**Background**

Histology laboratories carry racks of glass slides through dyes, solvents and running water by hand. It is slow, uneven and exposes staff to xylene vapour. We need an automated benchtop slide stainer for hospital laboratories: a premium instrument, where reliability outweighs cost. We expect to build 400 a year.

**Goals**

- At least 16 reagent baths, 4 running-water rinses and one warm-air drying place at 60 °C, which melts paraffin.
- Racks of at least 25 slides, 75 x 25 x 1 mm (ISO 8037).
- At most 500 ml of reagent per bath, covering the slides of a full rack.
- A rack rises from a bath in 4 to 8 s, to drain, and enters in 3 s at most. It must not drop if power fails.
- Racks go in and out at the front with the enclosure shut, with 20 N at most. Whatever carries them out bears a resting hand, 40 N.
- The access cover opens with one hand, 20 N at most, and stays where it is left.

**Constraints**

- Bench space 1,250 x 780 mm, connections included but not hoses; 900 mm high with the cover open; 75 kg at most.
- Xylene, alcohols, dyes and water. Vapour is filtered, then leaves by a 75 mm hose.
- Water by G3/4, 10 L/min at most; drain hose of 28 mm bore. A blocked drain must not flood the bench.
- 100 to 240 V through a C14 inlet, earthed, 250 W at most.
- A coverslipper on the left reaches in for finished racks. It needs an opening 170 mm wide and 180 mm high, starting no more than 240 mm above the bench. It docks on a ledge at bench level, 12 mm thick and reaching 34 mm past the end, with a 6 mm pin.

## Design

**Fitting the stations on the bench**

The brief asks for at least 23 places: 16 baths, 4 rinses, a dryer, a way in and a way out. A rack of upright slides needs a bath about 133 mm long and 50 mm wide, and with room to lift it out the pitch is 56 mm. One row of 23 is 1,288 mm long, already over the 1,250 mm bench. A ring of 23 has an inner radius of 23 × 56 / 2π = 205 mm and an outer diameter near 720 mm, which leaves 60 mm of the depth for walls, pipes and air outlet. Two straight rows win. With 13 places each I get 26: 18 reagents, 5 rinses, an oven and two drawers. The rows stand 170 mm apart.

The drawers sit at the two ends of the front row, so racks come and go with the hood shut. The rinses stand together in the rear row beside the oven. The left end of the front row is also where the coverslipper reaches in, so I cut that wall and the hood's end away there.

**A bath that uses little reagent**

The rack holds 30 slides at 3.7 mm pitch. The trough's inside is about 129 x 46 mm at the lugs and tapers downwards. A fill of 450 ml plus some 70 ml of glass and steel stands 10 mm below the rim; the slides' tops are 13 mm below it, so they are covered. The rack hangs by two wire ears in notches in the trough's ends.

The troughs hang by lugs in notched rails instead of standing on the tub's floor. That leaves the floor free to carry rinse water away. Each machine holds 20 troughs, so 8,000 a year justify injection moulding. Acetal stands xylene and alcohol but is sensitive to notches, so the lug roots get 1 mm radii. The five rinse vessels see water, so polypropylene will do.

**Moving a rack**

The arm has three axes. A bridge runs along a linear guide at the rear, a tower runs along the bridge, and a hook rises on the tower. It goes down beside the rack's ears, steps 10 mm under them and lifts.

A bridge cantilevered from the rear guide would be simpler. But about 2 kg of tower 380 mm out, with the beam's own 1.4 kg, puts some 11 N·m of twist into a shelf of 2 mm sheet. A second guide at the front would have to be aligned with the first. So the front end stands on an acetal leg with a roller, which needs only a flat ledge. The beam is aluminium, 70 x 15 mm.

Belts drive the two level axes at 60 mm a turn. A 0.28 N·m stepper can then push with 0.28 / 0.00955 = 29 N, which also limits what it does to a hand.

The lift has 145 mm of travel. A single-start screw of 2 mm lead would hold itself, but 145 mm in 3 s needs 1,450 rpm, too fast for a small stepper. With 8 mm lead it takes 363 rpm. The price is that the screw can run back. About 6 N of hook and rack give 6 × 8 / 2π = 8 N·mm, and only the unpowered motor's detent and friction resist it. At full current the lift could push with up to 0.28 × 2π / 0.008 = 220 N, so the controller gives its motor a quarter of that current: it stalls at 55 N or less, against the 6 N of hook and rack. A raised rack's bottom is 276 mm above the bench and the tallest thing below it, the wax tray's tab, is at 236 mm: 40 mm clear.

**Keeping water off the bench and the mains**

Water enters through a normally closed valve with an 8 L/min limiter, runs through a drilled acetal manifold and rises through a spigot in each rinse vessel. A 1.78 mm O-ring in a 1.45 mm gap is squeezed 19%. Water spills over a low lip into the tub, whose floor leads to a gutter. In the drain's 25 mm bore, 8 L/min is only 0.27 m/s.

If the drain blocks, a float switch shuts the valve at 98 mm, 8 mm below the drawer sills. Over a tub of 364 x 923 mm that margin is 2.7 L, about 20 s of flow. One stuck float would use that up, so a second switch at the same height has its contact in the valve's own lead, and shuts the valve without the first one or the controller. The oven's floor is 2 mm above the switch level. The power supply lies beyond a wall, on a stand 40 mm above the base.

**Vapour and the hood**

An 80 mm fan draws air through a 470 mm carbon filter behind the rear row. The coverslipper's opening rules out a sealed enclosure, so inward flow has to do the work. The hood is 4 mm acrylic, bent in one direction only, with flat ends cemented in; that needs no large mould at 400 a year.

It hinges at the rear. The sheet weighs about 2.8 kg with its centre 250 mm from the hinge; with the ends that makes 7.5 N·m. A 120 N gas spring on a 55 mm lever returns 6.6 N·m, and its 40 N friction brake holds the hood between. The hand gives about (7.5 − 6.6 + 2.2) / 0.43 = 7 N. At the open stop the lever is only 19 mm, so a 40 N shove pulls the spring with up to 40 × 0.43 / 0.019 = 900 N. Hence the 6 mm boss behind the left wall, the 6 mm bracket, and a square steel tube that spreads the torque along the acrylic. Whether the spring's own end stop and its M4 screws take that pull has still to be worked out.

**Making it**

The wet chassis is 1.5 and 2 mm stainless 304, laser cut, folded, located by tabs in slots and TIG welded. Folded sheet needs no tooling of its own. Dry panels are aluminium or mild steel, powder coated; the fascia and drawer fronts are steel. The console has round corners on two sides, so it is vacuum formed in flame-retardant ABS and trimmed. Beam and blocks are sawn and drilled aluminium; the tower's saddle and the lift block are also faced where they meet their guides. Guides, motors, belts, drawer slides, valve, fan, 24 V supply and the 100 W heater with its thermostat and thermal fuse are bought.

Assembly starts with the tub, gutter, divider, rails, walls, shelf and hinge beam, welded before any plastic goes in. Manifold, base with supply, board, oven, drawer slides and rear guide follow, then panels, drawers and vessels. Bridge and tower go in from above as prebuilt units, and the bridge then gets its cover. Top cover, gas spring, racks and hood come last.

**Check against the brief**

- Places: met, 18 baths, 5 rinses, one oven. The hook covers 266 to 440 mm in depth for rows at 268 and 438, and both ends of the rows. 60 °C: to be tested.
- Slides per rack: met, 30.
- Reagent: met, 450 ml, slides covered by 3 mm with a full rack.
- Lift 4 to 8 s, entry within 3 s: met by speed setting, 136 to 363 rpm. Holding without power: missed, since it rests on the detent alone. The lift needs a brake that closes without power; only 6 mm are free between tower and hood, so a place for it, or a higher hood, has to be worked out.
- Racks in and out: 270 mm of travel brings the rack's ears just past the fascia's nose. I estimate 3 to 5 N, and up to 7 N on the latch lever; to be tested. The 40 N hand: a welded web stiffens the front, but the extended slide and its M3 screws, which get 40 × 0.47 = 19 N·m from the hand, are to be tested.
- Hood: about 7 N by calculation; force and holding to be tested.
- Bench space: met with the drawers shut, 1,129 x 665 mm over docking plate, switch and hose union; an open drawer reaches 270 mm further forward. Height met, 510 mm shut and about 800 mm open.
- Mass: I estimate 65 kg; to be weighed.
- Chemicals: met for the baths and racks with xylene, alcohols and water, and for the left cheek's cap and nose, which are acetal because ABS doesn't stand liquid xylene. Acid dyes can attack acetal: the baths for them are to be soak-tested, or moulded in polypropylene. Missed for the hood and the console: they are acrylic and ABS, so solvent must be kept off them. They have no cheap cure, so I ask the buyer: may xylene mar them, or shall they be glass and coated metal, heavier and dearer, with a stronger gas spring? The polyurethane feed hose in the tub is to be tested.
- Vapour: 75 mm outlet fitted; capture at the open left end, and what the filter holds back and for how long, to be tested. Xylene and alcohol vapour can also ignite: how much reaches the heater, motors and switches, with the fan stopped too, has to be worked out, and what must then be cut off.
- Water: met for G3/4, 8 L/min and the drain hose, whose 28 mm bore goes over the 28 mm drain pipe; the band clamp for it isn't in the model yet. A rubber elbow, 34 mm outside, wouldn't take the hose, so there is none and the hose itself bends behind the machine. The vessels fill from below, so a drop in mains pressure could suck rinse water back: the inlet needs a backflow preventer. Flooding: to be tested, with each of the two float switches alone.
- Power: C14 inlet, 100 to 240 V and earth bonds fitted; earth continuity to the coated panels without a lead of their own is to be tested. The rear and right panels, the plinth and the console floor each have one, as they close the mains bay and powder coat insulates; the others lie beyond the earthed right wall, with only 24 V. Met at about 130 W of loads; even the supply's full 200 W stays under 250 W if it is more than 80% efficient.
- Coverslipper: met. The opening is 193 mm wide above its corners, and a 170 x 180 mm window fits from 215 mm up. The ledge is as given; the pin is the threaded shank of an M6 cap screw.
- Cost: not costed.

Two more points stay open. Low drive forces alone won't do under an open hood, so a magnet on its right end and a reed switch in the console cut the motors' power; until the lift has its brake, a raised rack then hangs on the detent. A hand can still reach the arm through the coverslipper's opening, which needs a guard or a docking switch. And a rinse vessel put in the wrong way round isn't blocked; it stands 10 mm proud and doesn't fill, so vessel and rail need a key that keeps it out.

The model below has no lift brake yet, and no other hood or console. Next:

1. Find room for the lift brake and draw it; the release waits for this.
2. Get the buyer's answer on hood and console; the release waits for this too.
3. Settle ignition, and draw the backflow preventer, the opening's guard and the vessel's key, also before release.

design.py (build123d, millimetres) builds the pieces and their assembly, and ends with product, the parts list, where each made piece names the folder of its shop programs. Its other words: bodies: what moves as one, the first standing still; joins: how the copies of a body hold; joints: a tree, each at 0 in the pose drawn; stops: copies that meet at the end of a range; loops: pins that close a linkage; couples: gears, screws, belts and cables; springs: their two ends; cables: drawn only; order: each copy with the way it comes from, and how far; show: about six seconds of the product at work; yearly: how many are made in a year; spec: the ratings, loads, sizes and flows of such a product. Part 1 of 3:

FILE: design.py
"""Benchtop slide stainer: a three-axis arm carries racks among 26 stations under a clear hood.

x runs from the rear to the front, y from the left end to the console. A piece that occurs
once has the machine's datum as its origin; pieces that repeat have their own.
"""
import math
from collections import namedtuple

from build123d import *


# Sheet thicknesses
CHASSIS_T, PANEL_T, COVER_T, HOOD_T, CONSOLE_T, BAR_T, ARM_T, BOARD_T = 2, 1.5, 1, 4, 3, 6, 2.5, 1.6

# Body; outlines are (x, z) corners, the dock's (x, y), and a third number is the corner's radius
WIDTH, HEIGHT = 1090, 510
BASE_Z, BASE_TOP, WAIST_Z, WAIST_INSET = 12, 14, 121, 15
REAR_X, INNER_REAR_X = 1.5, 3
LEFT_OUT, LEFT_IN, RIGHT_IN, RIGHT_OUT = 30, 32, 955, 957
BROW, NOSE, CHIN = (565, 285), (624, 243), (604, WAIST_Z)
NOSE_R, EDGE_R = 20, 12
PLINTH_X, PLINTH_LEAN, PLINTH_HIGH, PLINTH_INSET, STRIKE_HIGH = 549, 13.5, 109, 8, 96
FEET = [(x, y) for x in (40, 490) for y in (100, 948)]
CAP = [(0, 431), (169, 387), (189, 459), (97, 486, 1500), (0, 508)]
SEAM_REAR, SEAM_FRONT = (0, 443), (515, WAIST_Z)
UPPER_TRIM = [(275, 375), (178, 411), (166, 379), (171, 368), (273, 345)]
LOWER_TRIM = [(338, 327), (274, 347), (274, 337), (335, 318)]
OPENING = [(540, 299), (532, 270), (532, 224), (521, 213), (350, 213), (339, 224), (339, 317)]
DOCK = [(18, -34), (476, -34), (476, -11), (534, -11), (534, 80), (18, 80)]
DOCK_PIN_Y = -23
CONSOLE = [(-94, 530), (-94, 0), (584, 0), (*NOSE, NOSE_R), (376, 420, 1200)]
CONSOLE_Y, CONSOLE_TILT, CONSOLE_DRAFT = 1018, 32, 2
RECESSES = [(489, 329.5, 31, 140), (302, 421, 21, 150), (84, 483, 13, 70)]  # x, z, slope, length
RECESS_WIDE, WINDOW_AT, WINDOW = 84, -44, (27, 64)

# Hood
HINGE, HOOD_LEAN, HOOD_OPEN = (164, 437), 18, 70
HOOD_Y, HINGE_Y, KNUCKLE, LEAF_T = (30.5, 954.5), (45, 945), 25, 1.5
HOOD = [(574, 283.5), (574, 375, 300), (525, HEIGHT, 36), (189.3, HEIGHT, 36)]
HOOD_CUT = [(172, 421), (202, 408), (223, 471, 10), (419, 471, 10), (549, 412, 5), (562, 351, 5), (542, 286)]
GRIP_AT, GRIP = (HOOD[0][0] - HOOD_T / 2, sum(HOOD_Y) / 2, 307), (115, 25)
STRUT_Y, STRUT_FOOT, STRUT_ARM, BAR_UP, BRACKET_Y = 43, (180, 258), 54, 17, 54.2
BAR_BACK, BAR_SIDE, TUBE_R, BAR_HOLES = LEAF_T + HOOD_T, 20, 2, [(75 + 140 * k, BAR_UP) for k in range(7)]
BAR_WALL, BAR_R, STRUT_BOSS = 2, 2.5, 40
BUSH_BORE, BUSH_COLLAR, BUSH_JOURNAL = 4.2, (11, 7), (6, 8.4)
REED_AT = (450, 325)  # above the right wall, so that only plastic parts the magnet from its switch

# Stations
PITCH, STATIONS = 56, 13
STATION_Y = [70 + PITCH * k for k in range(STATIONS)]
EXIT_Y, LOAD_Y, WASH_Y = STATION_Y[0], STATION_Y[-1], STATION_Y[7:12]
REAR_ROW, FRONT_ROW, RAIL_X = 268, 438, (183, 353, 523)
RIM_Z, RAIL_Z, FLOOR_Z, STEP_Z, DECK_Z, LEDGE_Z, SHELF_Z = 226, 202, 82, 192, 215, 248, 291
TUB_REAR, TUB_FRONT, DIVIDER_Y, SHELF_FRONT = 171, 535, 713, 100
FLOOR = [(169, 80), (345, 80), (537, 94)]  # falls toward the gutter
GUTTER_X, GUTTER_WIDE, GUTTER_FALL = (183, 333), 36, 5
# Tabs, as x and z spans, locate the sheets in slots of the walls and are welded shut
TABS = {"tub": [((110, 140), (STEP_Z - CHASSIS_T, STEP_Z)), ((544, 558), (LEDGE_Z - CHASSIS_T, LEDGE_Z))],
        "shelf": [((45, 75), (SHELF_Z - CHASSIS_T, SHELF_Z)), ((SHELF_FRONT - CHASSIS_T, SHELF_FRONT), (225, 255))],
        "hinge_beam": [((HINGE[0] - LEAF_T - CHASSIS_T, HINGE[0] - LEAF_T), (372, 402))]}
RAIL_TAB, TAB_PLAY = 5, 0.1
TROUGH_LONG, TROUGH_WIDE, TROUGH_DEEP, TROUGH_WALL = 133, 50, 102, 2  # 450 ml and a full rack stand 5 below the notches
LUG_DOWN, LUG_WIDE, LUG_REACH, BOSS_REACH, NOTCH_DEEP, RIB_T, ROOT_R = 30, 36, 77, 71, 5, 2.4, TROUGH_WALL / 2
BAIL_DOWN, BAIL_HIGH, BAIL_HALF, BAIL_TIP, BAIL_WIRE, BAIL_R, BAIL_LEAN = 22, 39, 73.5, 67, 2, 2, 45
SLOTS, SLOT_PITCH, SLOT, RACK_HALF, RACK_WIDE, RACK_DEEP = 30, 3.7, (1.8, 26.8), 61.5, 32, 88  # slides 75 x 25 x 1, ISO 8037
COMB_DOWN, LEAD_IN, HANDLE_UP, EAR_WIRE, EAR_R = (36, 70), 0.5, 8, 3, 3
EAR_X, EAR_Z, EAR_ROOT, EAR_TIP = (RACK_HALF - EAR_WIRE / 2, 81), EAR_WIRE / 2 - NOTCH_DEEP, 19, 9

# Water, air and electrics
SPIGOT_X, SPIGOT_D, SEAL_Z, SEAL_GROOVE = 30, 7.9, 112, (10.8, 2.4)  # O-ring 7.65 x 1.78
SPIGOT_LONG, PIN_Y = 17, 12
MANIFOLD_X, MANIFOLD_Y, MANIFOLD_TOP = REAR_ROW + SPIGOT_X, (WASH_Y[0] - 23, WASH_Y[-1] + 23), 117
MANIFOLD_REAR, MANIFOLD_STUDS = MANIFOLD_X - 40, [(MANIFOLD_X - 16, y + PITCH / 2) for y in WASH_Y[::3]]
FEED_X, VALVE_Y, FLOAT_Y = (55, 108, MANIFOLD_REAR - 6), 300, (660, 380)
FEED_Y, FEED_Z, DRAIN_Y, DRAIN_Z, DRAIN_D, PIPE_WALL = WASH_Y[2] + PITCH / 2, 98, 73, 62, 28, 1.5
DRAIN_END = -42
FEED_D, FEED_PITCH, FEED_THREAD, PLUG_D, PLUG_PITCH, PLUG_THREAD = 10, 1, 12, 14, 1.5, 13
TAP_D, TAP_PITCH = 26.44, 1.814  # G3/4, ISO 228
FAN_AT, INLET_AT, SWITCH_AT = (260, 240), (1010, 80), (150, 320)
FILTER_Y, FILTER, GUIDE_HIGH, GASKET_T, GASKET_GAP, GASKET_R = 300, (50, 470, 85), 60, 5, 3.5, 3
GASKET_OUT, GASKET_IN = ((FILTER[1] - 2 * inset, FILTER[2] - 2 * inset) for inset in (2, 9))
OVEN_Y, OVEN_FLOOR, OVEN_LIP, DUCT, WAX_TRAY = (DIVIDER_Y + CHASSIS_T, LOAD_Y + 24), 100, 18, (40, 20), (126, 47.5, 10)
FAN_HOLES = [(x, y) for x in (-35.75, 35.75) for y in (-35.75, 35.75)]
GROMMETS, GROMMET_D = [(60, 250), (100, 345), (130, 110), (100, 150)], 16  # all are sealed round their leads with silicone
TUB_GROMMETS = [(EXIT_Y - 21, 163), (LOAD_Y + 21, 163)]
BOARD_AT, BOARD, BOARD_HOLES = (330, 965, 110), (160, 100), [(x, y) for x in (5, 80, 155) for y in (5, 95)]
SOCKETS = {"supply": (16, 10), "hood": (38, 10), "heater": (60, 10), "valve": (100, 8), "fan": (125, 8), "x motor": (16, 92), "y motor": (38, 92),
           "lift motor": (60, 92), "panel": (94, 92), "thermistor": (114, 92), "link": (132, 92), "float": (112, 8),
           **{f"sensor {k + 1}": (148, 20 + 14 * k) for k in range(5)}}
SENSOR_HOLES, LUG_T, CLIP_T, CLIP_REACH, LOOM_D, LINK_D = [(0, -4), (0, 4)], 1, 2.4, 9, 7, 4.5
SUPPLY_AT, STAND_HALF, HEATER_AT = (180, 1045, BASE_TOP + 40), 90, (TUB_REAR - CHASSIS_T, LOAD_Y - 1, 124)
BOND_Y = 1015
EARTH_STUDS = {(45, 1040): 1, (45, 1010): 4, (75, 1000): 2}  # lugs on each; the incoming earth has a stud of its own

# Drawers
DRAWER_HALF, DRAWER_OUT, DRAWER_TOP, CARRIER_HALF = 38, 270, 30, TROUGH_LONG / 2 + ROOT_R + CHASSIS_T
FRONT_BACK, FRONT_TAB, FRONT_HOLES = FRONT_ROW + CARRIER_HALF, 163, [(y, z) for y in (-10, 10) for z in (132, 156)]
SLIDE_X, SLIDE_Z, SLIDE_LONG, SLIDE_T = 398, 163, 400, 9.5
SLIDE_FIXED, SLIDE_MOVING, SLIDE_WEB = (-40, 30, 95), (-5, 80), 1.5
PIVOT, LEVER_LIFT, SPRING_X, SPRING_LONG, SPRING_D, SPRING_WIRE = (530, 114), 8, 548, 9, 8, 0.9
LEVER = [(518, WAIST_Z), (518, 109), (554, 108), (566, 102.5), (568, 102.5), (568.5, 108), (596, 107), (596, 98),
         (600, 98), (600, 111.2), (556, 117), (538, 117), (534, 119), (524, 119), (522, WAIST_Z)]
KEY_Y, KEY_HOLE = (150, 660), (582, 240)

# Arm
TOWER_X, TOWER_HALF, TOWER_Y, TOWER_Z = 414, 45, (126, 182), (243, 500)
TOWER_HOLE, TOWER_HOLE_D = (TOWER_X + 32, 334), 12
BRIDGE_X, BRIDGE_Y, BEAM_Z, BRIDGE_TOP = (42, 536), (184, 254), (304, 319), 393
BRIDGE_MID, COVER_REAR, X_RAIL, Y_RAIL, LIFT_Z = 219, 168, 60, 199, 282
HOOK_Y, HOOK_Z, HOOK_HALF, HOOK_SEAT = 79, 268, 77, 215
HOOK_SPAN, SADDLE_T, LIFT_T = (HOOK_Y - 8, HOOK_Y + 11), 13, 27
TRAVEL = {"X": (-13, 680), "Y": (-148, 26), "Z": (0, 145)}
RAIL_HOLES = {"X": (-27.5, 147.5, 347.5, 522.5, 697.5), "Y": (-161, -61, 39), "Z": (-15, 10, 135, 160)}
BLOCK_LONG, BLOCK_HIGH, BLOCK_HOLES = 45.4, 13, [(x, y) for x in (-10, 10) for y in (-10, 10)]  # MGN12H
BLOCK_THREAD, ARM_BACK = 3.5, TOWER_Y[1] - CHASSIS_T - BLOCK_HIGH - LIFT_T
MOTOR_HOLES = [(x, y) for x in (-15.5, 15.5) for y in (-15.5, 15.5)]  # NEMA 17
BELT_OFF, BELT_UP, PULLEY_R, BELT_R, BELT_LEAD = 18, 16, 8.6, 10, 60
SCREW_LEAD, SCREW_PITCH = 8, 2
CLAMP_HOLES, CLAMP_REBATE = [(-17, 9), (17, 9)], (1.2, 6.3)
WHEELS = {"X": (-102, 720), "Y": (-202, 80)}  # pulley and idler, from the block
LEAD_AT, NUT_BORE = (TOWER_X - 21, 153, 463), 10.5
LEG = [(536, BRIDGE_TOP), (536, 280), (546, 271, 9), (546, 250), (557, 250), (557, 272), (549, 285, 20), (549, 350), (543, BRIDGE_TOP)]
ROLLER_AT = (540, BRIDGE_MID, LEDGE_Z + 8)
CHAIN_R, CHAIN_HIGH, CHAIN_WALL, CHAIN_LINK, CHAIN_HOLES = 25, 10, 1.5, (5, 21), [(0, -6), (0, 6)]
X_ANCHOR, Y_ANCHOR, POST_Y, CHAIN_REACH = (143, 600, 362), (383, 248, 365), 230, (430, 136)

X, Y, Z = Vector(1, 0, 0), Vector(0, 1, 0), Vector(0, 0, 1)
CUT = Mode.SUBTRACT
VIEWS = {"x": (Plane.YZ, X), "y": (Plane.XZ, Y), "z": (Plane.XY, Z)}


def at(origin, z_dir=Z, x_dir=None):
    return Plane(origin, x_dir=x_dir, z_dir=z_dir).location


def on(place, *point):
    return (place * Pos(*point)).position


def side(corner, y):
    return Vector(corner[0], y, corner[1])


# Places
plinth_face = Location((PLINTH_X, 0, BASE_Z), (0, PLINTH_LEAN, 0))
brow_face = Location(side(BROW, 0), (0, math.degrees(math.atan2(BROW[1] - NOSE[1], NOSE[0] - BROW[0])), 0))
hood_wall = Location(side(HINGE, 0), (0, HOOD_LEAN, 0))
console_pull = Location(side(SEAM_REAR, RIGHT_OUT), (0, CONSOLE_TILT, 0)) * Rot(CONSOLE_DRAFT, 0, 0)
recesses = [Location((x, CONSOLE_Y, z), (0, slope, 0)) for x, z, slope, _ in RECESSES]
roof = Location((0, 0, 468), (0, 12, 0))
strut_head, strut_foot = on(hood_wall, STRUT_ARM, STRUT_Y, BAR_UP), side(STRUT_FOOT, STRUT_Y)
strut_way = (strut_foot - strut_head).normalized()
guides = {"X": at((X_RAIL, BRIDGE_MID, SHELF_Z), Z, Y), "Y": at((TOWER_X, Y_RAIL, BEAM_Z[1]), Z, X),
          "Z": at((TOWER_X, TOWER_Y[1] - CHASSIS_T, LIFT_Z), -Y, Z)}
rail_ends = {a: (low - BLOCK_LONG / 2, high + BLOCK_LONG / 2) for a, (low, high) in TRAVEL.items()}
pulleys, idlers = ([guides[a] * Pos(WHEELS[a][k], BELT_OFF + BELT_R, BELT_UP) for a in "XY"] for k in (0, 1))
pulleys[1] *= Rot(180, 0, 0)
motors = [*(place * Pos(0, 0, -18) for place in pulleys), at(LEAD_AT, -Z, X)]
clamps = [guides[a] * Pos(0, BELT_OFF, BLOCK_HIGH) for a in "XY"]
lead_nut = Pos(*LEAD_AT[:2], LIFT_Z - 15)
drawers = [Pos(0, y, 0) for y in (EXIT_Y, LOAD_Y)]
slides = [at((SLIDE_X, EXIT_Y - DRAWER_HALF, SLIDE_Z), Y, X), at((SLIDE_X, LOAD_Y + DRAWER_HALF, SLIDE_Z), -Y, X)]
sensors = [guides["X"] * Pos(rail_ends["X"][0] - 5, 14), guides["Y"] * Pos(rail_ends["Y"][0] - 5, 14),
           guides["Z"] * Pos(rail_ends["Z"][1] + 5, 14), *(place * Pos(-SLIDE_LONG / 2 - 5, 0) for place in slides)]
troughs = [*(Pos(REAR_ROW, y, RIM_Z) for y in STATION_Y[:7]), *(Pos(FRONT_ROW, y, RIM_Z) for y in STATION_Y[11:0:-1]),
           Pos(FRONT_ROW, LOAD_Y, RIM_Z + 1)]
exit_trough = Pos(FRONT_ROW, EXIT_Y, RIM_Z + 1)
washes = [Pos(REAR_ROW, y, RIM_Z) for y in WASH_Y]
racks = [troughs[18], troughs[11]]
slot_x = [k * SLOT_PITCH for k in range(-SLOTS // 2, SLOTS // 2 + 1) if k]
board = at(BOARD_AT, Y, -X)
chain_ends = [at(X_ANCHOR, Z, -Y), at((X_ANCHOR[0], POST_Y + 5, X_ANCHOR[2] + 2 * CHAIN_R), Z, -Y),
              at(Y_ANCHOR, -Y, -X), at((TOWER_X + 30, Y_ANCHOR[1] - 2 * CHAIN_R, Y_ANCHOR[2]), -Y, -X)]
filter_seat = Pos(SHELF_FRONT + GASKET_GAP, FILTER_Y, STEP_Z)
wax_tray = Pos(REAR_ROW, (sum(OVEN_Y) - PANEL_T) / 2, OVEN_FLOOR + PANEL_T)
earth_lugs = [Pos(x, y, BASE_TOP + LUG_T * (k + 1)) for (x, y), count in EARTH_STUDS.items() for k in range(count)]
clips = [at((300, 235, BEAM_Z[1]), Z, X), at((120, 205, BEAM_Z[1]), Z, -X), at((135, 925, X_ANCHOR[2]), Z, -Y),
         at((30, LEFT_OUT, 149), -Y, X)]
gland, floats = at((TUB_REAR - CHASSIS_T, FEED_Y, FEED_Z), -X, Y), [at((TUB_REAR, y, FEED_Z), X, Y) for y in FLOAT_Y]
EARTHED = [("right_wall", Y, (45, RIGHT_IN, 50), CHASSIS_T), ("rear_panel", X, (REAR_X, 1050, 50), PANEL_T),
           ("right_panel", -Y, (40, WIDTH - WAIST_INSET, 50), PANEL_T),
           *((piece, -Plane(plinth_face).x_dir, on(plinth_face, inset, BOND_Y, up), PANEL_T)
             for piece, inset, up in (("plinth", 0, 60), ("console_floor", -PANEL_T, 101)))]

# Screws: kind, the pieces passed, the piece tapped, the way in, where the heads bear, and the grip under a nut.
# With a grip, the piece tapped takes a clinch nut; without such a piece the nut is a hexagon.
Row = namedtuple("Row", "kind through into way spots grip", defaults=[None])
CLEARANCE, THREAD_PITCH = {3: 3.4, 3.5: 4.5, 4: 4.5, 5: 5.5}, {3: 0.5, 4: 0.7, 5: 0.8, 6: 1}
PILOT, CLINCH_HOLE, COUNTERSINK = 2.8, {3: 4.2, 4: 5.4, 6: 8.7}, 2.3


def row(kind, through, into, place, spots, high, grip=None):
    """Screws that go down a place's z, with their heads at that height."""
    return Row(kind, through, into, -Plane(place).z_dir, [on(place, x, y, high) for x, y in spots], grip)


SCREWS = {
    "dock": Row("Sunk screw M4x20", ["dock_plate", "base", "left_wall"], None, Z, [(x, 43, 0) for x in (60, 270, 480)], 16),
    "right wall": Row("Screw M4x6", ["base"], "right_wall", Z, [(x, 968, BASE_Z) for x in (80, 270, 460)], 4),
    "dock pin": Row("Cap screw M6x25", [], "dock_plate", -X, [(488, DOCK_PIN_Y, BASE_Z / 2)]),
    **{f"earth {piece}": Row("Screw M4x8", [piece], None, way, [spot], t + LUG_T) for piece, way, spot, t in EARTHED},
    "supply": row("Screw M4x6", ["supply_stand"], None, at(SUPPLY_AT, -Z, X), [(-75, 0), (75, 0)], CHASSIS_T),
    "stand": Row("Screw M4x6", ["base"], "supply_stand", Z,
                 [(SUPPLY_AT[0] + way * (STAND_HALF + 16), SUPPLY_AT[1], BASE_Z) for way in (-1, 1)], 4),
    "board": row("Screw M3x6", [], None, board, BOARD_HOLES, BOARD_T),
    "oven": Row("Screw M4x6", ["oven_well"], "divider", -Y,
                [(REAR_ROW + way * (TROUGH_LONG / 2 + 11), OVEN_Y[0] + PANEL_T, z) for way in (-1, 1) for z in (146, 172)], 3.5),
    "heater": row("Screw M4x6", [], "tub", at(HEATER_AT, -X, Y), [(-37, 0), (37, 0)], 2, 4),
    "deck front": Row("Screw M4x6", ["tub"], "deck", -X, [(TUB_FRONT + 2, y, DECK_Z - 13) for y in (810, 930)], 4),
    "deck rear": Row("Screw M4x6", ["tub"], "deck", X, [(TUB_REAR - 2, y, STEP_Z - 16) for y in (810, 930)], 4),
    "blank cover": Row("Screw M3x6", ["blank_cover"], "shelf", -Z, [(88, y, SHELF_Z + COVER_T) for y in (800, 930)], 3),
    "beam": row("Cap screw M3x18", ["bridge_beam"], None, guides["X"], BLOCK_HOLES, BLOCK_HIGH + 15),
    "saddle": row("Cap screw M3x16", ["saddle"], None, guides["Y"], BLOCK_HOLES[::2], BLOCK_HIGH + SADDLE_T),
    "chain driver": row("Cap screw M3x18", ["chain_driver", "saddle"], None, guides["Y"], BLOCK_HOLES[1::2], BLOCK_HIGH + SADDLE_T + CHASSIS_T),
    "chain post": row("Screw M4x10", ["chain_post"], "bridge_beam", Pos(108, POST_Y, BEAM_Z[1]), [(0, -8), (0, 8)], CHASSIS_T),
    "chain anchor": row("Screw M4x10", ["chain_anchor"], "bridge_beam", Pos(*Y_ANCHOR[:2], BEAM_Z[1]), [(-14, -15), (2, -15)], CHASSIS_T),
    **{f"chain end {k}": row("Screw M3x6", [], piece, place, CHAIN_HOLES, CHAIN_WALL, CHAIN_WALL + CHASSIS_T)
       for k, (piece, place) in enumerate(zip(("hinge_beam", "chain_post", "chain_anchor", "chain_driver"), chain_ends), 1)},
    "lift block": row("Cap screw M3x30", ["lift_block"], None, guides["Z"], BLOCK_HOLES, BLOCK_HIGH + LIFT_T),
    "lead nut": Row("Screw M3x10", [], "lift_block", Z, [on(lead_nut, 0, y, -3.5) for y in (-8, 8)]),
    "hook": Row("Screw M3x8", ["hook_arm"], "lift_block", Y, [(TOWER_X + x, ARM_BACK - ARM_T, LIFT_Z) for x in (-11, -31)]),
    "tower": Row("Screw M4x12", ["tower_plate"], "saddle", Y, [(TOWER_X + x, TOWER_Y[1] - 2, BEAM_Z[1] + 19) for x in (-19, 19)]),
    "tower cover": Row("Screw M3x6", ["tower_cover"], "tower_plate", Y,
                       [(TOWER_X + x, TOWER_Y[0], z) for x, z in ((-16, 251), (16, 251), (27, 490))], 3),
    "motor bracket": Row("Screw M4x12", [], "bridge_beam", -Z, [(170, y, BEAM_Z[1] + 2) for y in (217, 241)]),
    "leg": Row("Screw M4x25", ["leg"], "bridge_beam", -X, [(549, BRIDGE_MID + y, 311.5) for y in (-18, 18)]),
    "end block": Row("Screw M4x25", ["leg"], "end_block", -X, [(549, BRIDGE_MID + y, 338) for y in (-18, 18)]),
    "roller": Row("Screw M5x16", [], "leg", X, [ROLLER_AT]),
    "bridge cover": Row("Screw M3x6", ["bridge_cover"], "bridge_beam", -Y, [(x, BRIDGE_Y[1] + 1, 311.5) for x in (200, 360, 520)]),
    "cover end": Row("Screw M3x8", ["bridge_cover"], "end_block", Y, [(528, BRIDGE_Y[0], 353)]),
    "bridge strip": Row("Screw M3x6", ["bridge_strip"], "bridge_beam", Y, [(x, BRIDGE_Y[0] - 1, 313) for x in (180, 528)]),
    "anchor clip": row("Screw M4x10", [], "bridge_beam", clips[0], [(0, 0)], CLIP_T),
    "bridge clip": row("Screw M4x10", [], "bridge_beam", clips[1], [(0, 0)], CLIP_T),
    "beam clip": row("Screw M4x8", [], "hinge_beam", clips[2], [(0, 0)], CLIP_T, CLIP_T + CHASSIS_T),
    "link clip": row("Screw M4x8", ["left_wall"], None, clips[3], [(0, 0)], CLIP_T, CLIP_T + CHASSIS_T),
    "valve": Row("Screw M4x6", ["rear_panel"], None, X, [(REAR_X, VALVE_Y + y, FEED_Z) for y in (-22.5, 22.5)]),
    "fan": Row("Screw M4x35", ["rear_panel"], None, X, [(REAR_X - 2, FAN_AT[0] + y, FAN_AT[1] + z) for y, z in FAN_HOLES], 28.5),
    **{f"rear {piece}": Row("Screw M4x6", ["rear_panel"], piece, X, [(REAR_X, y, z) for y in (90, 500, 900)], 3.5)
       for piece, z in (("base", 25), ("tub", 178), ("shelf", 303))},
    "roof": row("Screw M3x6", ["top_cover"], "hinge_beam", roof, [(148, y) for y in (60, 925)], 0, 3.5),
    "roof rear": Row("Screw M3x6", ["top_cover"], "rear_panel", X, [(0, y, 455) for y in (90, 500, 900)], 3),
    "fascia": Row("Screw M3x6", ["tub"], "fascia", X, [(BROW[0] - 2, y, 267) for y in (130, 180, 430, 680, 930)], 3.5),
    **{f"plinth {piece}": Row(kind, ["plinth"], piece, -Plane(plinth_face).x_dir, [on(plinth_face, 0, y, up) for y in (150, 650, 900)], grip)
       for piece, kind, up, grip in (("base", "Screw M4x6", 14, 3.5), ("fascia", "Screw M3x6", 101, 3))},
    "console floor": Row("Screw M3x6", ["plinth"], "console_floor", -Plane(plinth_face).x_dir, [on(plinth_face, 0, y, 101) for y in (975, 1055)], 3),
    "cap": Row("Tapping screw 3.5x13", ["left_wall"], "cheek_cap", -Y, [(25, LEFT_IN, 445), (120, LEFT_IN, 418)]),
    "nose": Row("Tapping screw 3.5x13", ["left_wall"], "cheek_nose", -Y, [(550, LEFT_IN, 195), (595, LEFT_IN, 215)]),
    "console": Row("Screw M4x10", ["right_wall", "console"], None, Y,
                   [(x, RIGHT_IN, z) for x, z in ((80, 415), (260, 368), (380, 319), (490, 274))], 5.8),
    "left panel": Row("Screw M4x6", ["left_panel"], "base", Y, [(x, WAIST_INSET, 24) for x in (66, 483)], 3.5),
    "right panel": Row("Screw M4x6", ["right_panel"], "base", -Y, [(x, WIDTH - WAIST_INSET, 24) for x in (66, 483)], 3.5),
    **{f"{hand} rear": Row("Screw M3x6", [f"{hand}_panel"], "rear_panel", X, [(0, y, z) for z in (190, 410)], 3)
       for hand, y in (("left", 13), ("right", WIDTH - 13))},
    "hinge": Row("Screw M4x6", ["fixed_leaf"], "hinge_beam", -X, [(HINGE[0], 95 + 200 * k, HINGE[1] - 15) for k in range(5)], 3.5),
    "hood": Row("Screw M4x30", ["moving_leaf"], None, Plane(hood_wall).x_dir, [on(hood_wall, 0, *c) for c in BAR_HOLES], BAR_BACK + BAR_SIDE),
    "strut foot": Row("Screw M4x25", ["left_wall"], "strut_boss", -Y, [strut_foot + Y * 4.4]),
    "strut head": Row("Screw M4x20", [], "hood_bracket", Y, [strut_head - Y * 4.2]),
}
for k, (a, bed, mount) in enumerate(zip("XYZ", ("shelf", "bridge_beam", "tower_plate"), ("shelf", "motor_bracket", "tower_plate"))):
    holes, ends = [(x, 0) for x in RAIL_HOLES[a]], [(rail_ends[a][0] - 4.25, -10), (rail_ends[a][1] + 4.25, -10)]
    thin = a != "Y"
    joined = ([bed], None) if thin else ([], bed)
    SCREWS[f"{a} rail"] = row(f"Cap screw M3x{8 if thin else 10}", [], bed, guides[a], holes, 3.5, thin * 5.5)
    SCREWS[f"{a} stops"] = row("Cap screw M5x8", *joined, guides[a], ends, 0, thin * CHASSIS_T)
    SCREWS[f"{a} sensor"] = row("Screw M3x14", *joined, sensors[k], SENSOR_HOLES, 8, thin * 10)
    SCREWS[f"{a} motor"] = row("Screw M3x6", [mount], None, motors[k], MOTOR_HOLES, CHASSIS_T)
for a, place, piece in zip("XY", clamps, ("bridge_beam", "saddle")):
    SCREWS[f"{a} clamp"] = Row("Screw M3x10", [], piece, -Plane(place).y_dir, [on(place, x, 5, z) for x, z in CLAMP_HOLES])
for k, (name, y, wall) in enumerate((("exit", EXIT_Y, "left_wall"), ("load", LOAD_Y, "deck"))):
    SCREWS[f"{name} slide"] = row("Screw M3x6", [], wall, slides[k], [(x, 0) for x in SLIDE_FIXED], SLIDE_WEB, SLIDE_WEB + CHASSIS_T)
    SCREWS[f"{name} carrier"] = row("Screw M3x6", [f"{name}_carrier"], None, slides[k], [(x, 0) for x in SLIDE_MOVING], SLIDE_T + CHASSIS_T)
    SCREWS[f"{name} sensor"] = row("Screw M3x14", [wall], None, sensors[3 + k], SENSOR_HOLES, 8, 10)
    SCREWS[f"{name} front"] = Row("Sunk screw M3x6", [f"{name}_carrier"], f"{name}_front", X,
                                  [(FRONT_BACK - CHASSIS_T, y + v, z) for v, z in FRONT_HOLES], 3.5)


# Features: each works on the piece that is being built

def outline(corners):
    with BuildSketch(mode=Mode.PRIVATE) as sketch:
        Polygon(*[c[:2] for c in corners], align=None)
        for c in corners:
            if len(c) > 2:
                fillet(sketch.vertices().sort_by_distance((*c[:2], 0))[0], c[2])
    return sketch.face()


def beside(corners, by):
    """The corners of a line to the left of the given one, by one distance or by one for each edge."""
    points = [complex(*c[:2]) for c in corners]
    ways = [(b - a) / abs(b - a) for a, b in zip(points, points[1:])]
    by = by if isinstance(by, list) else [by] * len(ways)
    mitres = [(s * b - t * a) / (b / a).imag for a, b, s, t in zip(ways, ways[1:], by, by[1:])]
    moved = [p + m for p, m in zip(points, [1j * ways[0] * by[0], *mitres, 1j * ways[-1] * by[-1]])]
    return [(p.real, p.imag) for p in moved]


def folded(corners, t):
    """The section of a sheet to the left of the corners; inside radii are t unless given."""
    near, far = list(corners), beside(corners, t)
    for k in range(1, len(corners) - 1):
        a, b, c = (complex(*p[:2]) for p in corners[k - 1:k + 2])
        r, left = (*corners[k], t)[2], ((c - b) / (b - a)).imag > 0
        near[k], far[k] = (*near[k][:2], r + t * left), (*far[k], r + t * (not left))
    return near + far[::-1]


def prism(view, corners, start, end, mode=Mode.ADD, place=Location()):
    plane, way = VIEWS[view]
    extrude(place * Pos(way * start) * plane.location * outline(corners), end - start, on(place, *way) - place.position, mode=mode)


def block(xs, ys, zs, mode=Mode.ADD, place=Location()):
    with Locations(place * Pos(*(sum(span) / 2 for span in (xs, ys, zs)))):
        Box(*(abs(b - a) for a, b in (xs, ys, zs)), mode=mode)


def rounds(view, centres, d, start, end, mode=Mode.ADD):
    plane, way = VIEWS[view]
    with Locations(*[at(plane.from_local_coords(c) + way * (start + end) / 2, way) for c in centres]):
        Cylinder(d / 2, abs(end - start), mode=mode)


def slots(place, long, wide, pitch=(0, 0), count=(1, 1), angle=0):
    with BuildSketch(Plane(place), mode=Mode.PRIVATE) as sketch:
        with GridLocations(*pitch, *count):
            SlotOverall(long, wide, rotation=angle)
    extrude(sketch.sketch, 3.5, both=True, mode=CUT)


def turned(profile, mode=Mode.ADD):
    return revolve(Plane.XZ * outline(profile), Axis.Z, mode=mode)


def flange(start, end, inward, up, t, high):
    """A square flange along the outer corner line from start to end."""
    section = Plane(start, x_dir=inward, z_dir=inward.cross(up)) * outline(folded([(0, high), (0, 0), (3 * t, 0)], t))
    run = Vector(end) - Vector(start)
    extrude(section, run.length, run.normalized())


def tray(view, corners, face, t, flanges):
    """A sheet with corners anticlockwise; flanges, {edge: (height, gap at its start, gap at its end)}, rise the way of t."""
    plane, way = VIEWS[view]
    inset = [2.5 * abs(t) * (k in flanges) for k in range(len(corners))]
    prism(view, beside([corners[-1], *corners, corners[0]], [inset[-1], *inset])[1:-1], face, face + t)
    for k, (high, first, last) in flanges.items():
        a, b = (plane.from_local_coords(corners[i % len(corners)]) + way * face for i in (k, k + 1))
        along = (b - a).normalized()
        flange(a + along * first, b - along * last, plane.z_dir.cross(along), way * math.copysign(1, t), abs(t), high)


def oblong(us, vs):
    return [(us[0], vs[0]), (us[1], vs[0]), (us[1], vs[1]), (us[0], vs[1])]


def about(middle, half):
    return middle - half, middle + half


def square_tube(plane, size, long, t=PIPE_WALL, r=TUBE_R):
    with BuildSketch(plane, mode=Mode.PRIVATE) as sketch:
        RectangleRounded(*size, r)
        RectangleRounded(*(v - 2 * t for v in size), r - t, mode=CUT)
    extrude(sketch.sketch, long)


def tabs(piece):
    for xs, zs in TABS[piece]:
        block(xs, (LEFT_OUT, RIGHT_OUT), zs)


def tab_slots(spans):
    for (rear, front), (low, top) in spans:
        block((rear - TAB_PLAY, front + TAB_PLAY), (LEFT_OUT, RIGHT_OUT), (low - TAB_PLAY, top + TAB_PLAY), CUT)


def rail_slots(rails):
    tab_slots([(about(x, RAIL_TAB), (RAIL_Z - PANEL_T, RAIL_Z + 0.3)) for x in rails])


def screw_size(kind):
    return [float(v) for v in kind.split()[-1].lstrip("M").split("x")]


def screw_holes(piece):
    """The clearance, pilot and tapped holes that the screws ask of this piece."""
    for kind, through, into, way, spots, grip in SCREWS.values():
        d, long = screw_size(kind)
        if kind.startswith("Sunk") and piece == through[0]:
            rim, bore = COUNTERSINK * d / 2, CLEARANCE[d] / 2
            profile = [(0, 0), (rim, 0), (bore, rim - bore), (bore, long), (0, long)]
        elif piece in through:
            profile = oblong((0, CLEARANCE[d] / 2), (0, long))
        elif piece == into and grip:
            profile = oblong((0, CLINCH_HOLE[d] / 2), (0, long))
        elif piece == into and d in THREAD_PITCH:
            core, deep = (d - THREAD_PITCH[d]) / 2, long + 1.5
            profile = [(0, 0), (d / 2, 0), (d / 2, deep), (core, deep), (core, deep + 2), (0, deep + 2 + 0.6 * core)]
        elif piece == into:
            profile = [(0, 0), (PILOT / 2, 0), (PILOT / 2, long + 1), (0, long + 1 + 0.3 * PILOT)]
        else:
            continue
        hole = turned(profile, Mode.PRIVATE)
        with Locations(*[at(spot, way) for spot in spots]):
            add(hole, mode=CUT)


def flat(place, x, z):
    """A point of a slanted place, as a corner in side view."""
    point = on(place, x, 0, z)
    return point.X, point.Z



def make_base():
    edge = WAIST_INSET + PANEL_T
    with BuildPart() as piece:
        tray("z", oblong((INNER_REAR_X, 542), (edge, WIDTH - edge)), BASE_Z, CHASSIS_T, {0: (22, 5, 47), 2: (22, 47, 5), 3: (22, 5, 5)})
        toe = PLINTH_X - PANEL_T / math.cos(math.radians(PLINTH_LEAN))
        prism("y", folded([(535, BASE_Z), (toe, BASE_Z), flat(plinth_face, -PANEL_T, 24)], CHASSIS_T), 40, WIDTH - 40)
        rounds("z", FEET, CLINCH_HOLE[6], BASE_Z, BASE_TOP, CUT)
        rounds("z", EARTH_STUDS, 4, BASE_Z, BASE_TOP, CUT)
        slots(Pos(360, 1020, BASE_Z), 60, 5, (12, 0), (10, 1), 90)
        screw_holes("base")
    return piece.part


def make_supply_stand():
    """Keeps the supply above any water on the base."""
    x, y, z = SUPPLY_AT
    half = [(STAND_HALF, z - CHASSIS_T), (STAND_HALF, BASE_TOP), (STAND_HALF + 26, BASE_TOP)]
    with BuildPart() as piece:
        prism("y", folded([*[(-u, v) for u, v in half[::-1]], *half], CHASSIS_T), -20, 20, place=Pos(x, y))
        screw_holes("supply_stand")
    return piece.part


def wall(face, top):
    front = [(8, BASE_TOP), (540, BASE_TOP), (566, 125), (600, 125), (615, 220), (612, 245), (566, 278)]
    tray("y", [*front, *top, (160, 431), (INNER_REAR_X, 464), (INNER_REAR_X, 170)], face, CHASSIS_T, {0: (20, 2, 2)})
    tab_slots(sum(TABS.values(), []))


def make_left_wall():
    with BuildPart() as piece:
        wall(LEFT_OUT, [(536, 278), *beside(OPENING, 1.2)[1:], (335, 326), (272, 346), (272, 374), (172, 411)])
        rounds("y", GROMMETS[3:], GROMMET_D, LEFT_OUT, LEFT_IN, CUT)
        rail_slots(RAIL_X[:2])
        screw_holes("left_wall")
    return piece.part


def make_right_wall():
    with BuildPart() as piece:
        wall(RIGHT_IN, [(512, 278), (172, 417)])
        rounds("y", GROMMETS, GROMMET_D, RIGHT_IN, RIGHT_OUT, CUT)
        rounds("y", [(BOARD_AT[0] - x, BOARD_AT[2] + y) for x, y in BOARD_HOLES], CLINCH_HOLE[3], RIGHT_IN, RIGHT_OUT, CUT)
        rounds("y", [KEY_HOLE], 12, RIGHT_IN, RIGHT_OUT, CUT)
        screw_holes("right_wall")
    return piece.part


def make_tub():
    step, ledge = STEP_Z - CHASSIS_T, LEDGE_Z - CHASSIS_T
    section = [(5, 170), (5, step), (FLOOR[0][0], step), *FLOOR, (FLOOR[2][0], ledge), (BROW[0], ledge), (BROW[0], 277)]
    with BuildPart() as piece:
        prism("y", folded(section, CHASSIS_T), LEFT_IN, RIGHT_IN)
        tabs("tub")
        for y in (EXIT_Y, LOAD_Y):
            block(about(TUB_FRONT, 3), about(y, DRAWER_HALF), (WAIST_Z + 2, 238), CUT)
            block(about(TUB_FRONT, 3), about(y, 26.5), (106, WAIST_Z + 2), CUT)  # the float switches shut the valve 8 below this sill
        block(GUTTER_X, about(DRAIN_Y, GUTTER_WIDE / 2), about(FLOOR_Z, 3), CUT)
        slots(at(HEATER_AT, X, Y), *(v - 2 * PIPE_WALL for v in DUCT))
        rounds("x", [*((y, FEED_Z) for y in (FEED_Y, *FLOAT_Y)), *TUB_GROMMETS], GROMMET_D, *about(TUB_REAR, 3), CUT)
        screw_holes("tub")
    return piece.part


def tub_inside():
    floor = beside([(FLOOR[0][0], RAIL_Z), *FLOOR, (FLOOR[2][0], RAIL_Z)], CHASSIS_T)
    return [floor[0], (*floor[1], CHASSIS_T), floor[2], (*floor[3], CHASSIS_T), floor[4]]


def make_divider():
    rear, front = about(REAR_ROW, TROUGH_LONG / 2)
    with BuildPart() as piece:
        prism("y", [*tub_inside(), (front, RAIL_Z), (front, RIM_Z), (rear, RIM_Z), (rear, RAIL_Z)], DIVIDER_Y, DIVIDER_Y + CHASSIS_T)
        block((TUB_REAR, FLOOR[1][0]), about(DIVIDER_Y, 3), about(FLOOR_Z, 12), CUT)  # spills from the load drawer run off to the gutter
        rail_slots(RAIL_X)
        screw_holes("divider")
    return piece.part


def make_gutter():
    """Hangs under the tub's floor and falls to the bottom of the drain's bore."""
    half, invert = GUTTER_WIDE / 2 + CHASSIS_T, Location((GUTTER_X[0], DRAIN_Y, DRAIN_Z - DRAIN_D / 2 + PIPE_WALL), (0, -GUTTER_FALL, 0))
    with BuildPart() as piece:
        prism("x", folded([(-half, 40), (-half, -CHASSIS_T), (half, -CHASSIS_T), (half, 40)], CHASSIS_T), -10, 200, place=invert)
        block(GUTTER_X, (0, WIDTH), (0, FLOOR_Z - CHASSIS_T), Mode.INTERSECT)
    return piece.part


def gutter_plate(x, deep):
    block((x, x + CHASSIS_T), about(DRAIN_Y, GUTTER_WIDE / 2 + 6), (FLOOR_Z - deep, FLOOR_Z - CHASSIS_T))


def make_gutter_end():
    with BuildPart() as piece:
        gutter_plate(GUTTER_X[1], 25)
    return piece.part


def make_gutter_outlet():
    with BuildPart() as piece:
        gutter_plate(GUTTER_X[0] - CHASSIS_T, 39)
        rounds("x", [(DRAIN_Y, DRAIN_Z)], DRAIN_D + 0.2, *about(GUTTER_X[0], 3), CUT)
    return piece.part


def make_shelf():
    under, web = SHELF_Z - CHASSIS_T, SHELF_FRONT - CHASSIS_T
    with BuildPart() as piece:
        prism("y", folded([(INNER_REAR_X, 311), (INNER_REAR_X, under), (web, under), (web, STEP_Z)], CHASSIS_T), LEFT_IN, RIGHT_IN)
        tabs("shelf")
        slots(at((web, FILTER_Y, 235), X, Y), 100, 60, (110, 0), (4, 1))
        rounds("z", [tuple(motors[0].position)[:2]], 22.5, under, SHELF_Z, CUT)
        slots(idlers[0] * Pos(0, 0, -BELT_UP), 13.5, CLEARANCE[5])  # the idler slides to tension the belt
        screw_holes("shelf")
    return piece.part


def make_hinge_beam():
    """Its lower flange carries the bridge's cable chain."""
    face, top, low = HINGE[0] - LEAF_T, flat(roof, 135, -PANEL_T), X_ANCHOR[2] - CHASSIS_T
    corner = (face, top[1] - (face - top[0]) * math.tan(math.radians(roof.orientation.Y)))
    with BuildPart() as piece:
        prism("y", folded([(X_ANCHOR[0] - 15, low), (face, low), corner, top], CHASSIS_T), LEFT_IN, RIGHT_IN)
        tabs("hinge_beam")
        screw_holes("hinge_beam")
    return piece.part


def make_station_rail(first=0):
    """A channel whose windows take the troughs' lugs."""
    with BuildPart() as piece:
        prism("y", folded([(12, -18), (12, 0), (-12, 0), (-12, -18)], PANEL_T), STATION_Y[first] - PITCH / 2 if first else LEFT_IN, DIVIDER_Y)
        block(about(0, RAIL_TAB), (DIVIDER_Y if first else LEFT_OUT, DIVIDER_Y + CHASSIS_T), (-PANEL_T, 0))
        with Locations(*[(x, y, 0) for x in (-12, 12) for y in STATION_Y[first:-1]]):
            Box(9, LUG_WIDE + 1, 2 * (RAIL_Z - RIM_Z + LUG_DOWN), mode=CUT)
    return piece.part


def make_front_rail():
    return make_station_rail(1)


def make_deck():
    with BuildPart() as piece:
        tray("z", oblong((TUB_REAR, TUB_FRONT), (LOAD_Y + DRAWER_HALF, RIGHT_IN - 0.5)), DECK_Z, -CHASSIS_T,
             {0: (70, 5, 5), 1: (22, 5, 0), 3: (48, 0, 5)})
        screw_holes("deck")
    return piece.part


def make_drain_pipe():
    with BuildPart() as piece:
        rounds("x", [(0, 0)], DRAIN_D, DRAIN_END, GUTTER_X[0])
        rounds("x", [(0, 0)], DRAIN_D - 2 * PIPE_WALL, DRAIN_END, GUTTER_X[0], CUT)
    return piece.part


# Casing

def make_dock_plate():
    with BuildPart() as piece:
        prism("z", [(*c, 2) for c in DOCK], 0, BASE_Z)
        rounds("z", [(120, 3), (432, 3)], 6, 0, BASE_Z, CUT)
        rounds("z", [(120, -20)], 4, 0, BASE_Z, CUT)
        screw_holes("dock_plate")
    return piece.part


def side_panel(seam):
    prism("x", folded([(0, 450), (0, WAIST_Z), (WAIST_INSET, WAIST_Z), (WAIST_INSET, 17)], PANEL_T), 4, 520)
    prism("y", [(0, 17), (498, 17), (SEAM_FRONT[0], 117), (SEAM_FRONT[0], 126), *seam, (172, 398), SEAM_REAR], -1, 20, Mode.INTERSECT)
    flange((0, 0, 175), (0, 0, 427), X, Y, PANEL_T, 20)


def make_left_panel():
    with BuildPart() as piece:
        side_panel([(501, 167, 100), (473, 210), *beside(OPENING, 3)[4:], (332, 324), (270, 343), (270, 372), (176, 406)])
        prism("y", [(0, 152), (16, 152, 5), (16, 164, 5), (0, 164)], -1, 3, CUT)
        screw_holes("left_panel")
    return piece.part


def make_right_panel():
    with BuildPart() as piece:
        side_panel([(455, 285, 300)])
        mirror(about=Plane.XZ.offset(-WIDTH / 2), mode=Mode.REPLACE)
        block(about(SWITCH_AT[0], 6.45), about(WIDTH, 2), about(SWITCH_AT[1], 9.6), CUT)
        slots(at((260, WIDTH, 240), Y, X), 40, 4, (10, 0), (10, 1), 90)
        screw_holes("right_panel")
    return piece.part


def make_cheek_cap():
    with BuildPart() as piece:
        prism("y", CAP, PANEL_T, LEFT_OUT)
        fillet([e for e in piece.edges().group_by(Axis.Y)[0] if e.bounding_box().min.Z > CAP[2][1] - 1], EDGE_R)
        screw_holes("cheek_cap")
    return piece.part


def nose_outline():
    notch = [(*c, 5) for c in beside(OPENING, 3)[1:4]]
    return [(517, WAIST_Z), CHIN, (*NOSE, NOSE_R), (543.5, 300), *notch, (474.5, 210), (502, 167.5, 100)]


def make_cheek_nose():
    with BuildPart() as piece:
        prism("y", nose_outline(), 0, LEFT_OUT)
        fillet([e for e in piece.edges().group_by(Axis.Y)[0] if e.center().X > BROW[0]], EDGE_R)
        screw_holes("cheek_nose")
    return piece.part


def make_upper_trim():
    with BuildPart() as piece:
        tray("y", UPPER_TRIM, -COVER_T, COVER_T, {0: (LEFT_IN + COVER_T, 1, 0)})
    return piece.part


def make_lower_trim():
    with BuildPart() as piece:
        tray("y", LOWER_TRIM, -COVER_T, COVER_T, {0: (LEFT_IN + COVER_T, 1, 1)})
    return piece.part


def make_sill_trim():
    tip = at(side(OPENING[0], 0), side(OPENING[0], 0) - side(OPENING[1], 0), Y)
    with BuildPart() as piece:
        prism("y", folded(OPENING, COVER_T), 1.5, 38)
        prism("y", [(23, 1), (39, 1), (39, -13)], -2, 2, CUT, tip)
        with Locations(tip * at((10, 0, -17), Y)):
            Cylinder(1.6, 4, mode=CUT)
        for a, b in zip(OPENING[1:], OPENING[2:]):
            start, end = side(a, -COVER_T), side(b, -COVER_T)
            along = (end - start).normalized()
            flange(start + along * 2, end - along * 2, Y, along.cross(Y), COVER_T, 10)
    return piece.part


def make_plinth():
    left, right = PLINTH_INSET, WIDTH - PLINTH_INSET
    with BuildPart() as piece:
        prism("z", folded([(-55, left), (0, left, 6), (0, right, 6), (-55, right)], PANEL_T), -15, PLINTH_HIGH, place=plinth_face)
        prism("y", [(1, 0), (1, PLINTH_HIGH), (-10, PLINTH_HIGH), (-56, PLINTH_HIGH - 11), (-56, -12), (-10, 0)], 0, WIDTH, Mode.INTERSECT, plinth_face)
        for y in (EXIT_Y, LOAD_Y):  # the latches catch behind these edges
            block((-3, 1), about(y, 28), (STRIKE_HIGH, PLINTH_HIGH), CUT, plinth_face)
        block((-3, 1), about(BOND_Y, 5), (96, PLINTH_HIGH), CUT, plinth_face)  # for the head of the console floor's earth screw
        screw_holes("plinth")
    return piece.part


def behind_plinth(top):
    """A flange that lies on the back of the plinth, from its tip up to that height."""
    tip = flat(plinth_face, -PANEL_T, 93)
    return tip, (tip[0] + (top - tip[1]) * math.tan(math.radians(PLINTH_LEAN)), top)


def make_console_floor():
    """Shuts the mains bay under the console, and carries the console's edge."""
    under = WAIST_Z - PANEL_T
    with BuildPart() as piece:
        prism("y", folded([*behind_plinth(under), (CHIN[0] - 1, under)], PANEL_T), RIGHT_IN, WIDTH - 16)
        prism("z", [(578, RIGHT_IN), (CHIN[0] - 1, RIGHT_IN), (CHIN[0] - 1, WIDTH - 6, EDGE_R - 1), (578, WIDTH - 6)], under, WAIST_Z)
        screw_holes("console_floor")
    return piece.part


def make_fascia():
    with BuildPart() as piece:
        prism("y", folded([*behind_plinth(WAIST_Z), CHIN, (*NOSE, NOSE_R - PANEL_T), BROW, (BROW[0], 258)], PANEL_T), LEFT_IN + 0.5, RIGHT_IN - 0.5)
        for y in (EXIT_Y, LOAD_Y):
            block((DRAWER_TOP, 200), about(y, DRAWER_HALF), (-200, 5), CUT, brow_face)
        for y in KEY_Y:
            slots(brow_face * Pos(32, y), 12, 5)
        screw_holes("fascia")
    return piece.part


def make_rear_panel():
    half = [(17.5, 17), (17.5, 125), (4, 125), (4, 429)]
    top = [(1078, 429), (1078, 502, 10), (961, 502, 10), (961, 438), (956, 438), (956, 464), (LEFT_OUT + 1, 464), (LEFT_OUT + 1, 429)]
    with BuildPart() as piece:
        prism("x", [*[(WIDTH - y, z) for y, z in half], *top, *half[::-1]], REAR_X, INNER_REAR_X)
        rounds("x", [(DRAIN_Y, DRAIN_Z)], DRAIN_D + 3, 0, 4, CUT)
        rounds("x", [(VALVE_Y, FEED_Z)], 28, 0, 4, CUT)
        for k, long in enumerate((71, 67, 58, 41)):
            slots(at((REAR_X, *FAN_AT), X, Y), long, 6, (0, 8 + 16 * k), (1, 2))
        slots(at((REAR_X, *HEATER_AT[1:]), X, Y), 62, 5, (0, 8), (1, 6))  # room air for the oven
        block((0, 4), about(INLET_AT[0], 13.6), about(INLET_AT[1], 23.6), CUT)
        screw_holes("rear_panel")
    return piece.part


def make_top_cover():
    with BuildPart() as piece:
        prism("y", folded([flat(roof, 161, 0), flat(roof, 0, 0), (0, 447)], PANEL_T), LEFT_OUT + 0.5, RIGHT_OUT - 0.5)
        screw_holes("top_cover")
    return piece.part


def console_form(inset):
    """The console's outside, or with an inset the room in it, before trimming."""
    corners = beside([CONSOLE[-1], *CONSOLE, CONSOLE[0]], inset)[1:-1]
    with BuildPart(mode=Mode.PRIVATE) as piece:
        prism("y", [(*c, *(r - inset for r in old[2:])) for c, old in zip(corners, CONSOLE)], RIGHT_OUT + inset, WIDTH + 20)
        flank = console_pull * Rot(-CONSOLE_DRAFT, 0, 0) * Pos(0, WIDTH - RIGHT_OUT - 2) * Rot(2 * CONSOLE_DRAFT, 0, 0)
        block((-300, 900), (-inset, 100), (-600, 300), CUT, flank)
        block((-300, 900), (-50, 200), (-600, -20), CUT, console_pull)
        fillet([e for e in piece.edges() if abs(e.tangent_at(0.5).Y) < 0.5 and e.center().X > 0
                and Plane(console_pull).to_local_coords(e.center()).Z > 0], EDGE_R - inset)
        for place, (*_, long) in zip(recesses, RECESSES):
            with BuildSketch(Plane(place).offset(-inset)):
                RectangleRounded(long + 1.15 * inset, RECESS_WIDE + 1.15 * inset, 6 + 0.58 * inset)
            extrude(amount=8, taper=-30, mode=CUT)
    return piece.part


def make_console():
    with BuildPart() as piece:
        add(console_form(0))
        add(console_form(CONSOLE_T), mode=CUT)
        prism("y", [SEAM_REAR, (SEAM_FRONT[0] + 4, WAIST_Z), (700, WAIST_Z), (700, 600), (0, 600)], RIGHT_IN, WIDTH + 5, Mode.INTERSECT)
        prism("z", [(*c, 2) for c in oblong(about(WINDOW_AT, WINDOW[0] / 2), about(0, WINDOW[1] / 2))], -5, 1, CUT, recesses[0])
        rounds("y", [KEY_HOLE], 8, RIGHT_OUT, RIGHT_OUT + CONSOLE_T, CUT)
        screw_holes("console")
    return piece.part


# Hood

def hood_line():
    return [*HOOD[:3], (*flat(hood_wall, LEAF_T, 77.2), HOOD[3][2]), flat(hood_wall, LEAF_T, 5)]


def make_hood():
    with BuildPart() as piece:
        prism("y", folded(hood_line(), HOOD_T), *HOOD_Y)
        slots(at(GRIP_AT, X, Y), *GRIP)  # hand hold
        for spot in SCREWS["hood"].spots:  # acrylic grows more than the steel bar
            slots(at(spot, SCREWS["hood"].way, Y) * Pos(0, 0, 3.5), 7, 5)
    return piece.part


def hood_end(lower_edge, y):
    inside = folded(hood_line(), HOOD_T)[:4:-1]
    with BuildPart() as piece:
        prism("y", [(inside[0][0], lower_edge[-1][1]), *inside[1:], *lower_edge], y, y + HOOD_T)
    return piece.part


def make_hood_left_end():
    return hood_end(HOOD_CUT, HOOD_Y[0])


def make_hood_right_end():
    return hood_end([HOOD_CUT[0], (500, 286)], HOOD_Y[1] - HOOD_T)

def make_hood_bar():
    """A torsion tube that clamps the hood to its hinge and spreads the gas spring's torque along it."""
    with BuildPart() as piece:
        square_tube(Plane(at((BAR_BACK + BAR_SIDE / 2, BRACKET_Y + BAR_T, BAR_UP), Y)), (BAR_SIDE, BAR_SIDE),
                    HINGE_Y[1] - BRACKET_Y - BAR_T, BAR_WALL, BAR_R)
        rounds("x", BAR_HOLES, CLEARANCE[4], BAR_BACK, BAR_BACK + BAR_SIDE, CUT)
    return piece.part


def make_hood_bracket():
    low, top = about(BAR_UP, 11)
    with BuildPart() as piece:
        prism("y", [(BAR_BACK, low), (76, low, 10), (76, top, 10), (BAR_BACK, top)], BRACKET_Y, BRACKET_Y + BAR_T, place=hood_wall)
        for x, long in ((36, 18), (66, 10)):
            slots(hood_wall * at((x, BRACKET_Y + BAR_T / 2, BAR_UP), Y, X), long, 5.5)
        screw_holes("hood_bracket")
    return piece.part


def make_strut_boss():
    """Backs the left wall at the gas spring's foot, which takes the hood's open stop."""
    with BuildPart() as piece:
        prism("y", [(*c, 12) for c in oblong(*(about(v, STRUT_BOSS / 2) for v in STRUT_FOOT))], LEFT_OUT - BAR_T, LEFT_OUT)
        screw_holes("strut_boss")
    return piece.part


def make_pivot_bush():
    (collar, thick), (journal, long) = BUSH_COLLAR, BUSH_JOURNAL
    with BuildPart() as piece:
        turned([(BUSH_BORE / 2, 0), (collar / 2, 0), (collar / 2, thick), (journal / 2, thick), (journal / 2, thick + long), (BUSH_BORE / 2, thick + long)])
    return piece.part


# Arm

def make_bridge_beam():
    with BuildPart() as piece:
        block(BRIDGE_X, BRIDGE_Y, BEAM_Z)
        rounds("z", [tuple(idlers[1].position)[:2]], 5, *BEAM_Z, CUT)
        screw_holes("bridge_beam")
    return piece.part


def make_bridge_cover():
    near, far = BRIDGE_Y[0], BRIDGE_Y[1] + COVER_T
    with BuildPart() as piece:
        prism("x", folded([(far, BEAM_Z[0]), (far, BRIDGE_TOP), (near, BRIDGE_TOP), (near, 347)], COVER_T), COVER_REAR, BRIDGE_X[1])
        screw_holes("bridge_cover")
    return piece.part


def make_bridge_strip():
    with BuildPart() as piece:
        block((COVER_REAR, BRIDGE_X[1]), (BRIDGE_Y[0] - COVER_T, BRIDGE_Y[0]), (BEAM_Z[0], 323))
        screw_holes("bridge_strip")
    return piece.part


def make_leg():
    with BuildPart() as piece:
        prism("y", LEG, *BRIDGE_Y)
        screw_holes("leg")
    return piece.part


def make_end_block():
    with BuildPart() as piece:
        block((BRIDGE_X[1] - 20, BRIDGE_X[1]), (BRIDGE_Y[0] + COVER_T, BRIDGE_Y[1] - 1), (BEAM_Z[1] + 1, BEAM_Z[1] + 41))
        screw_holes("end_block")
    return piece.part
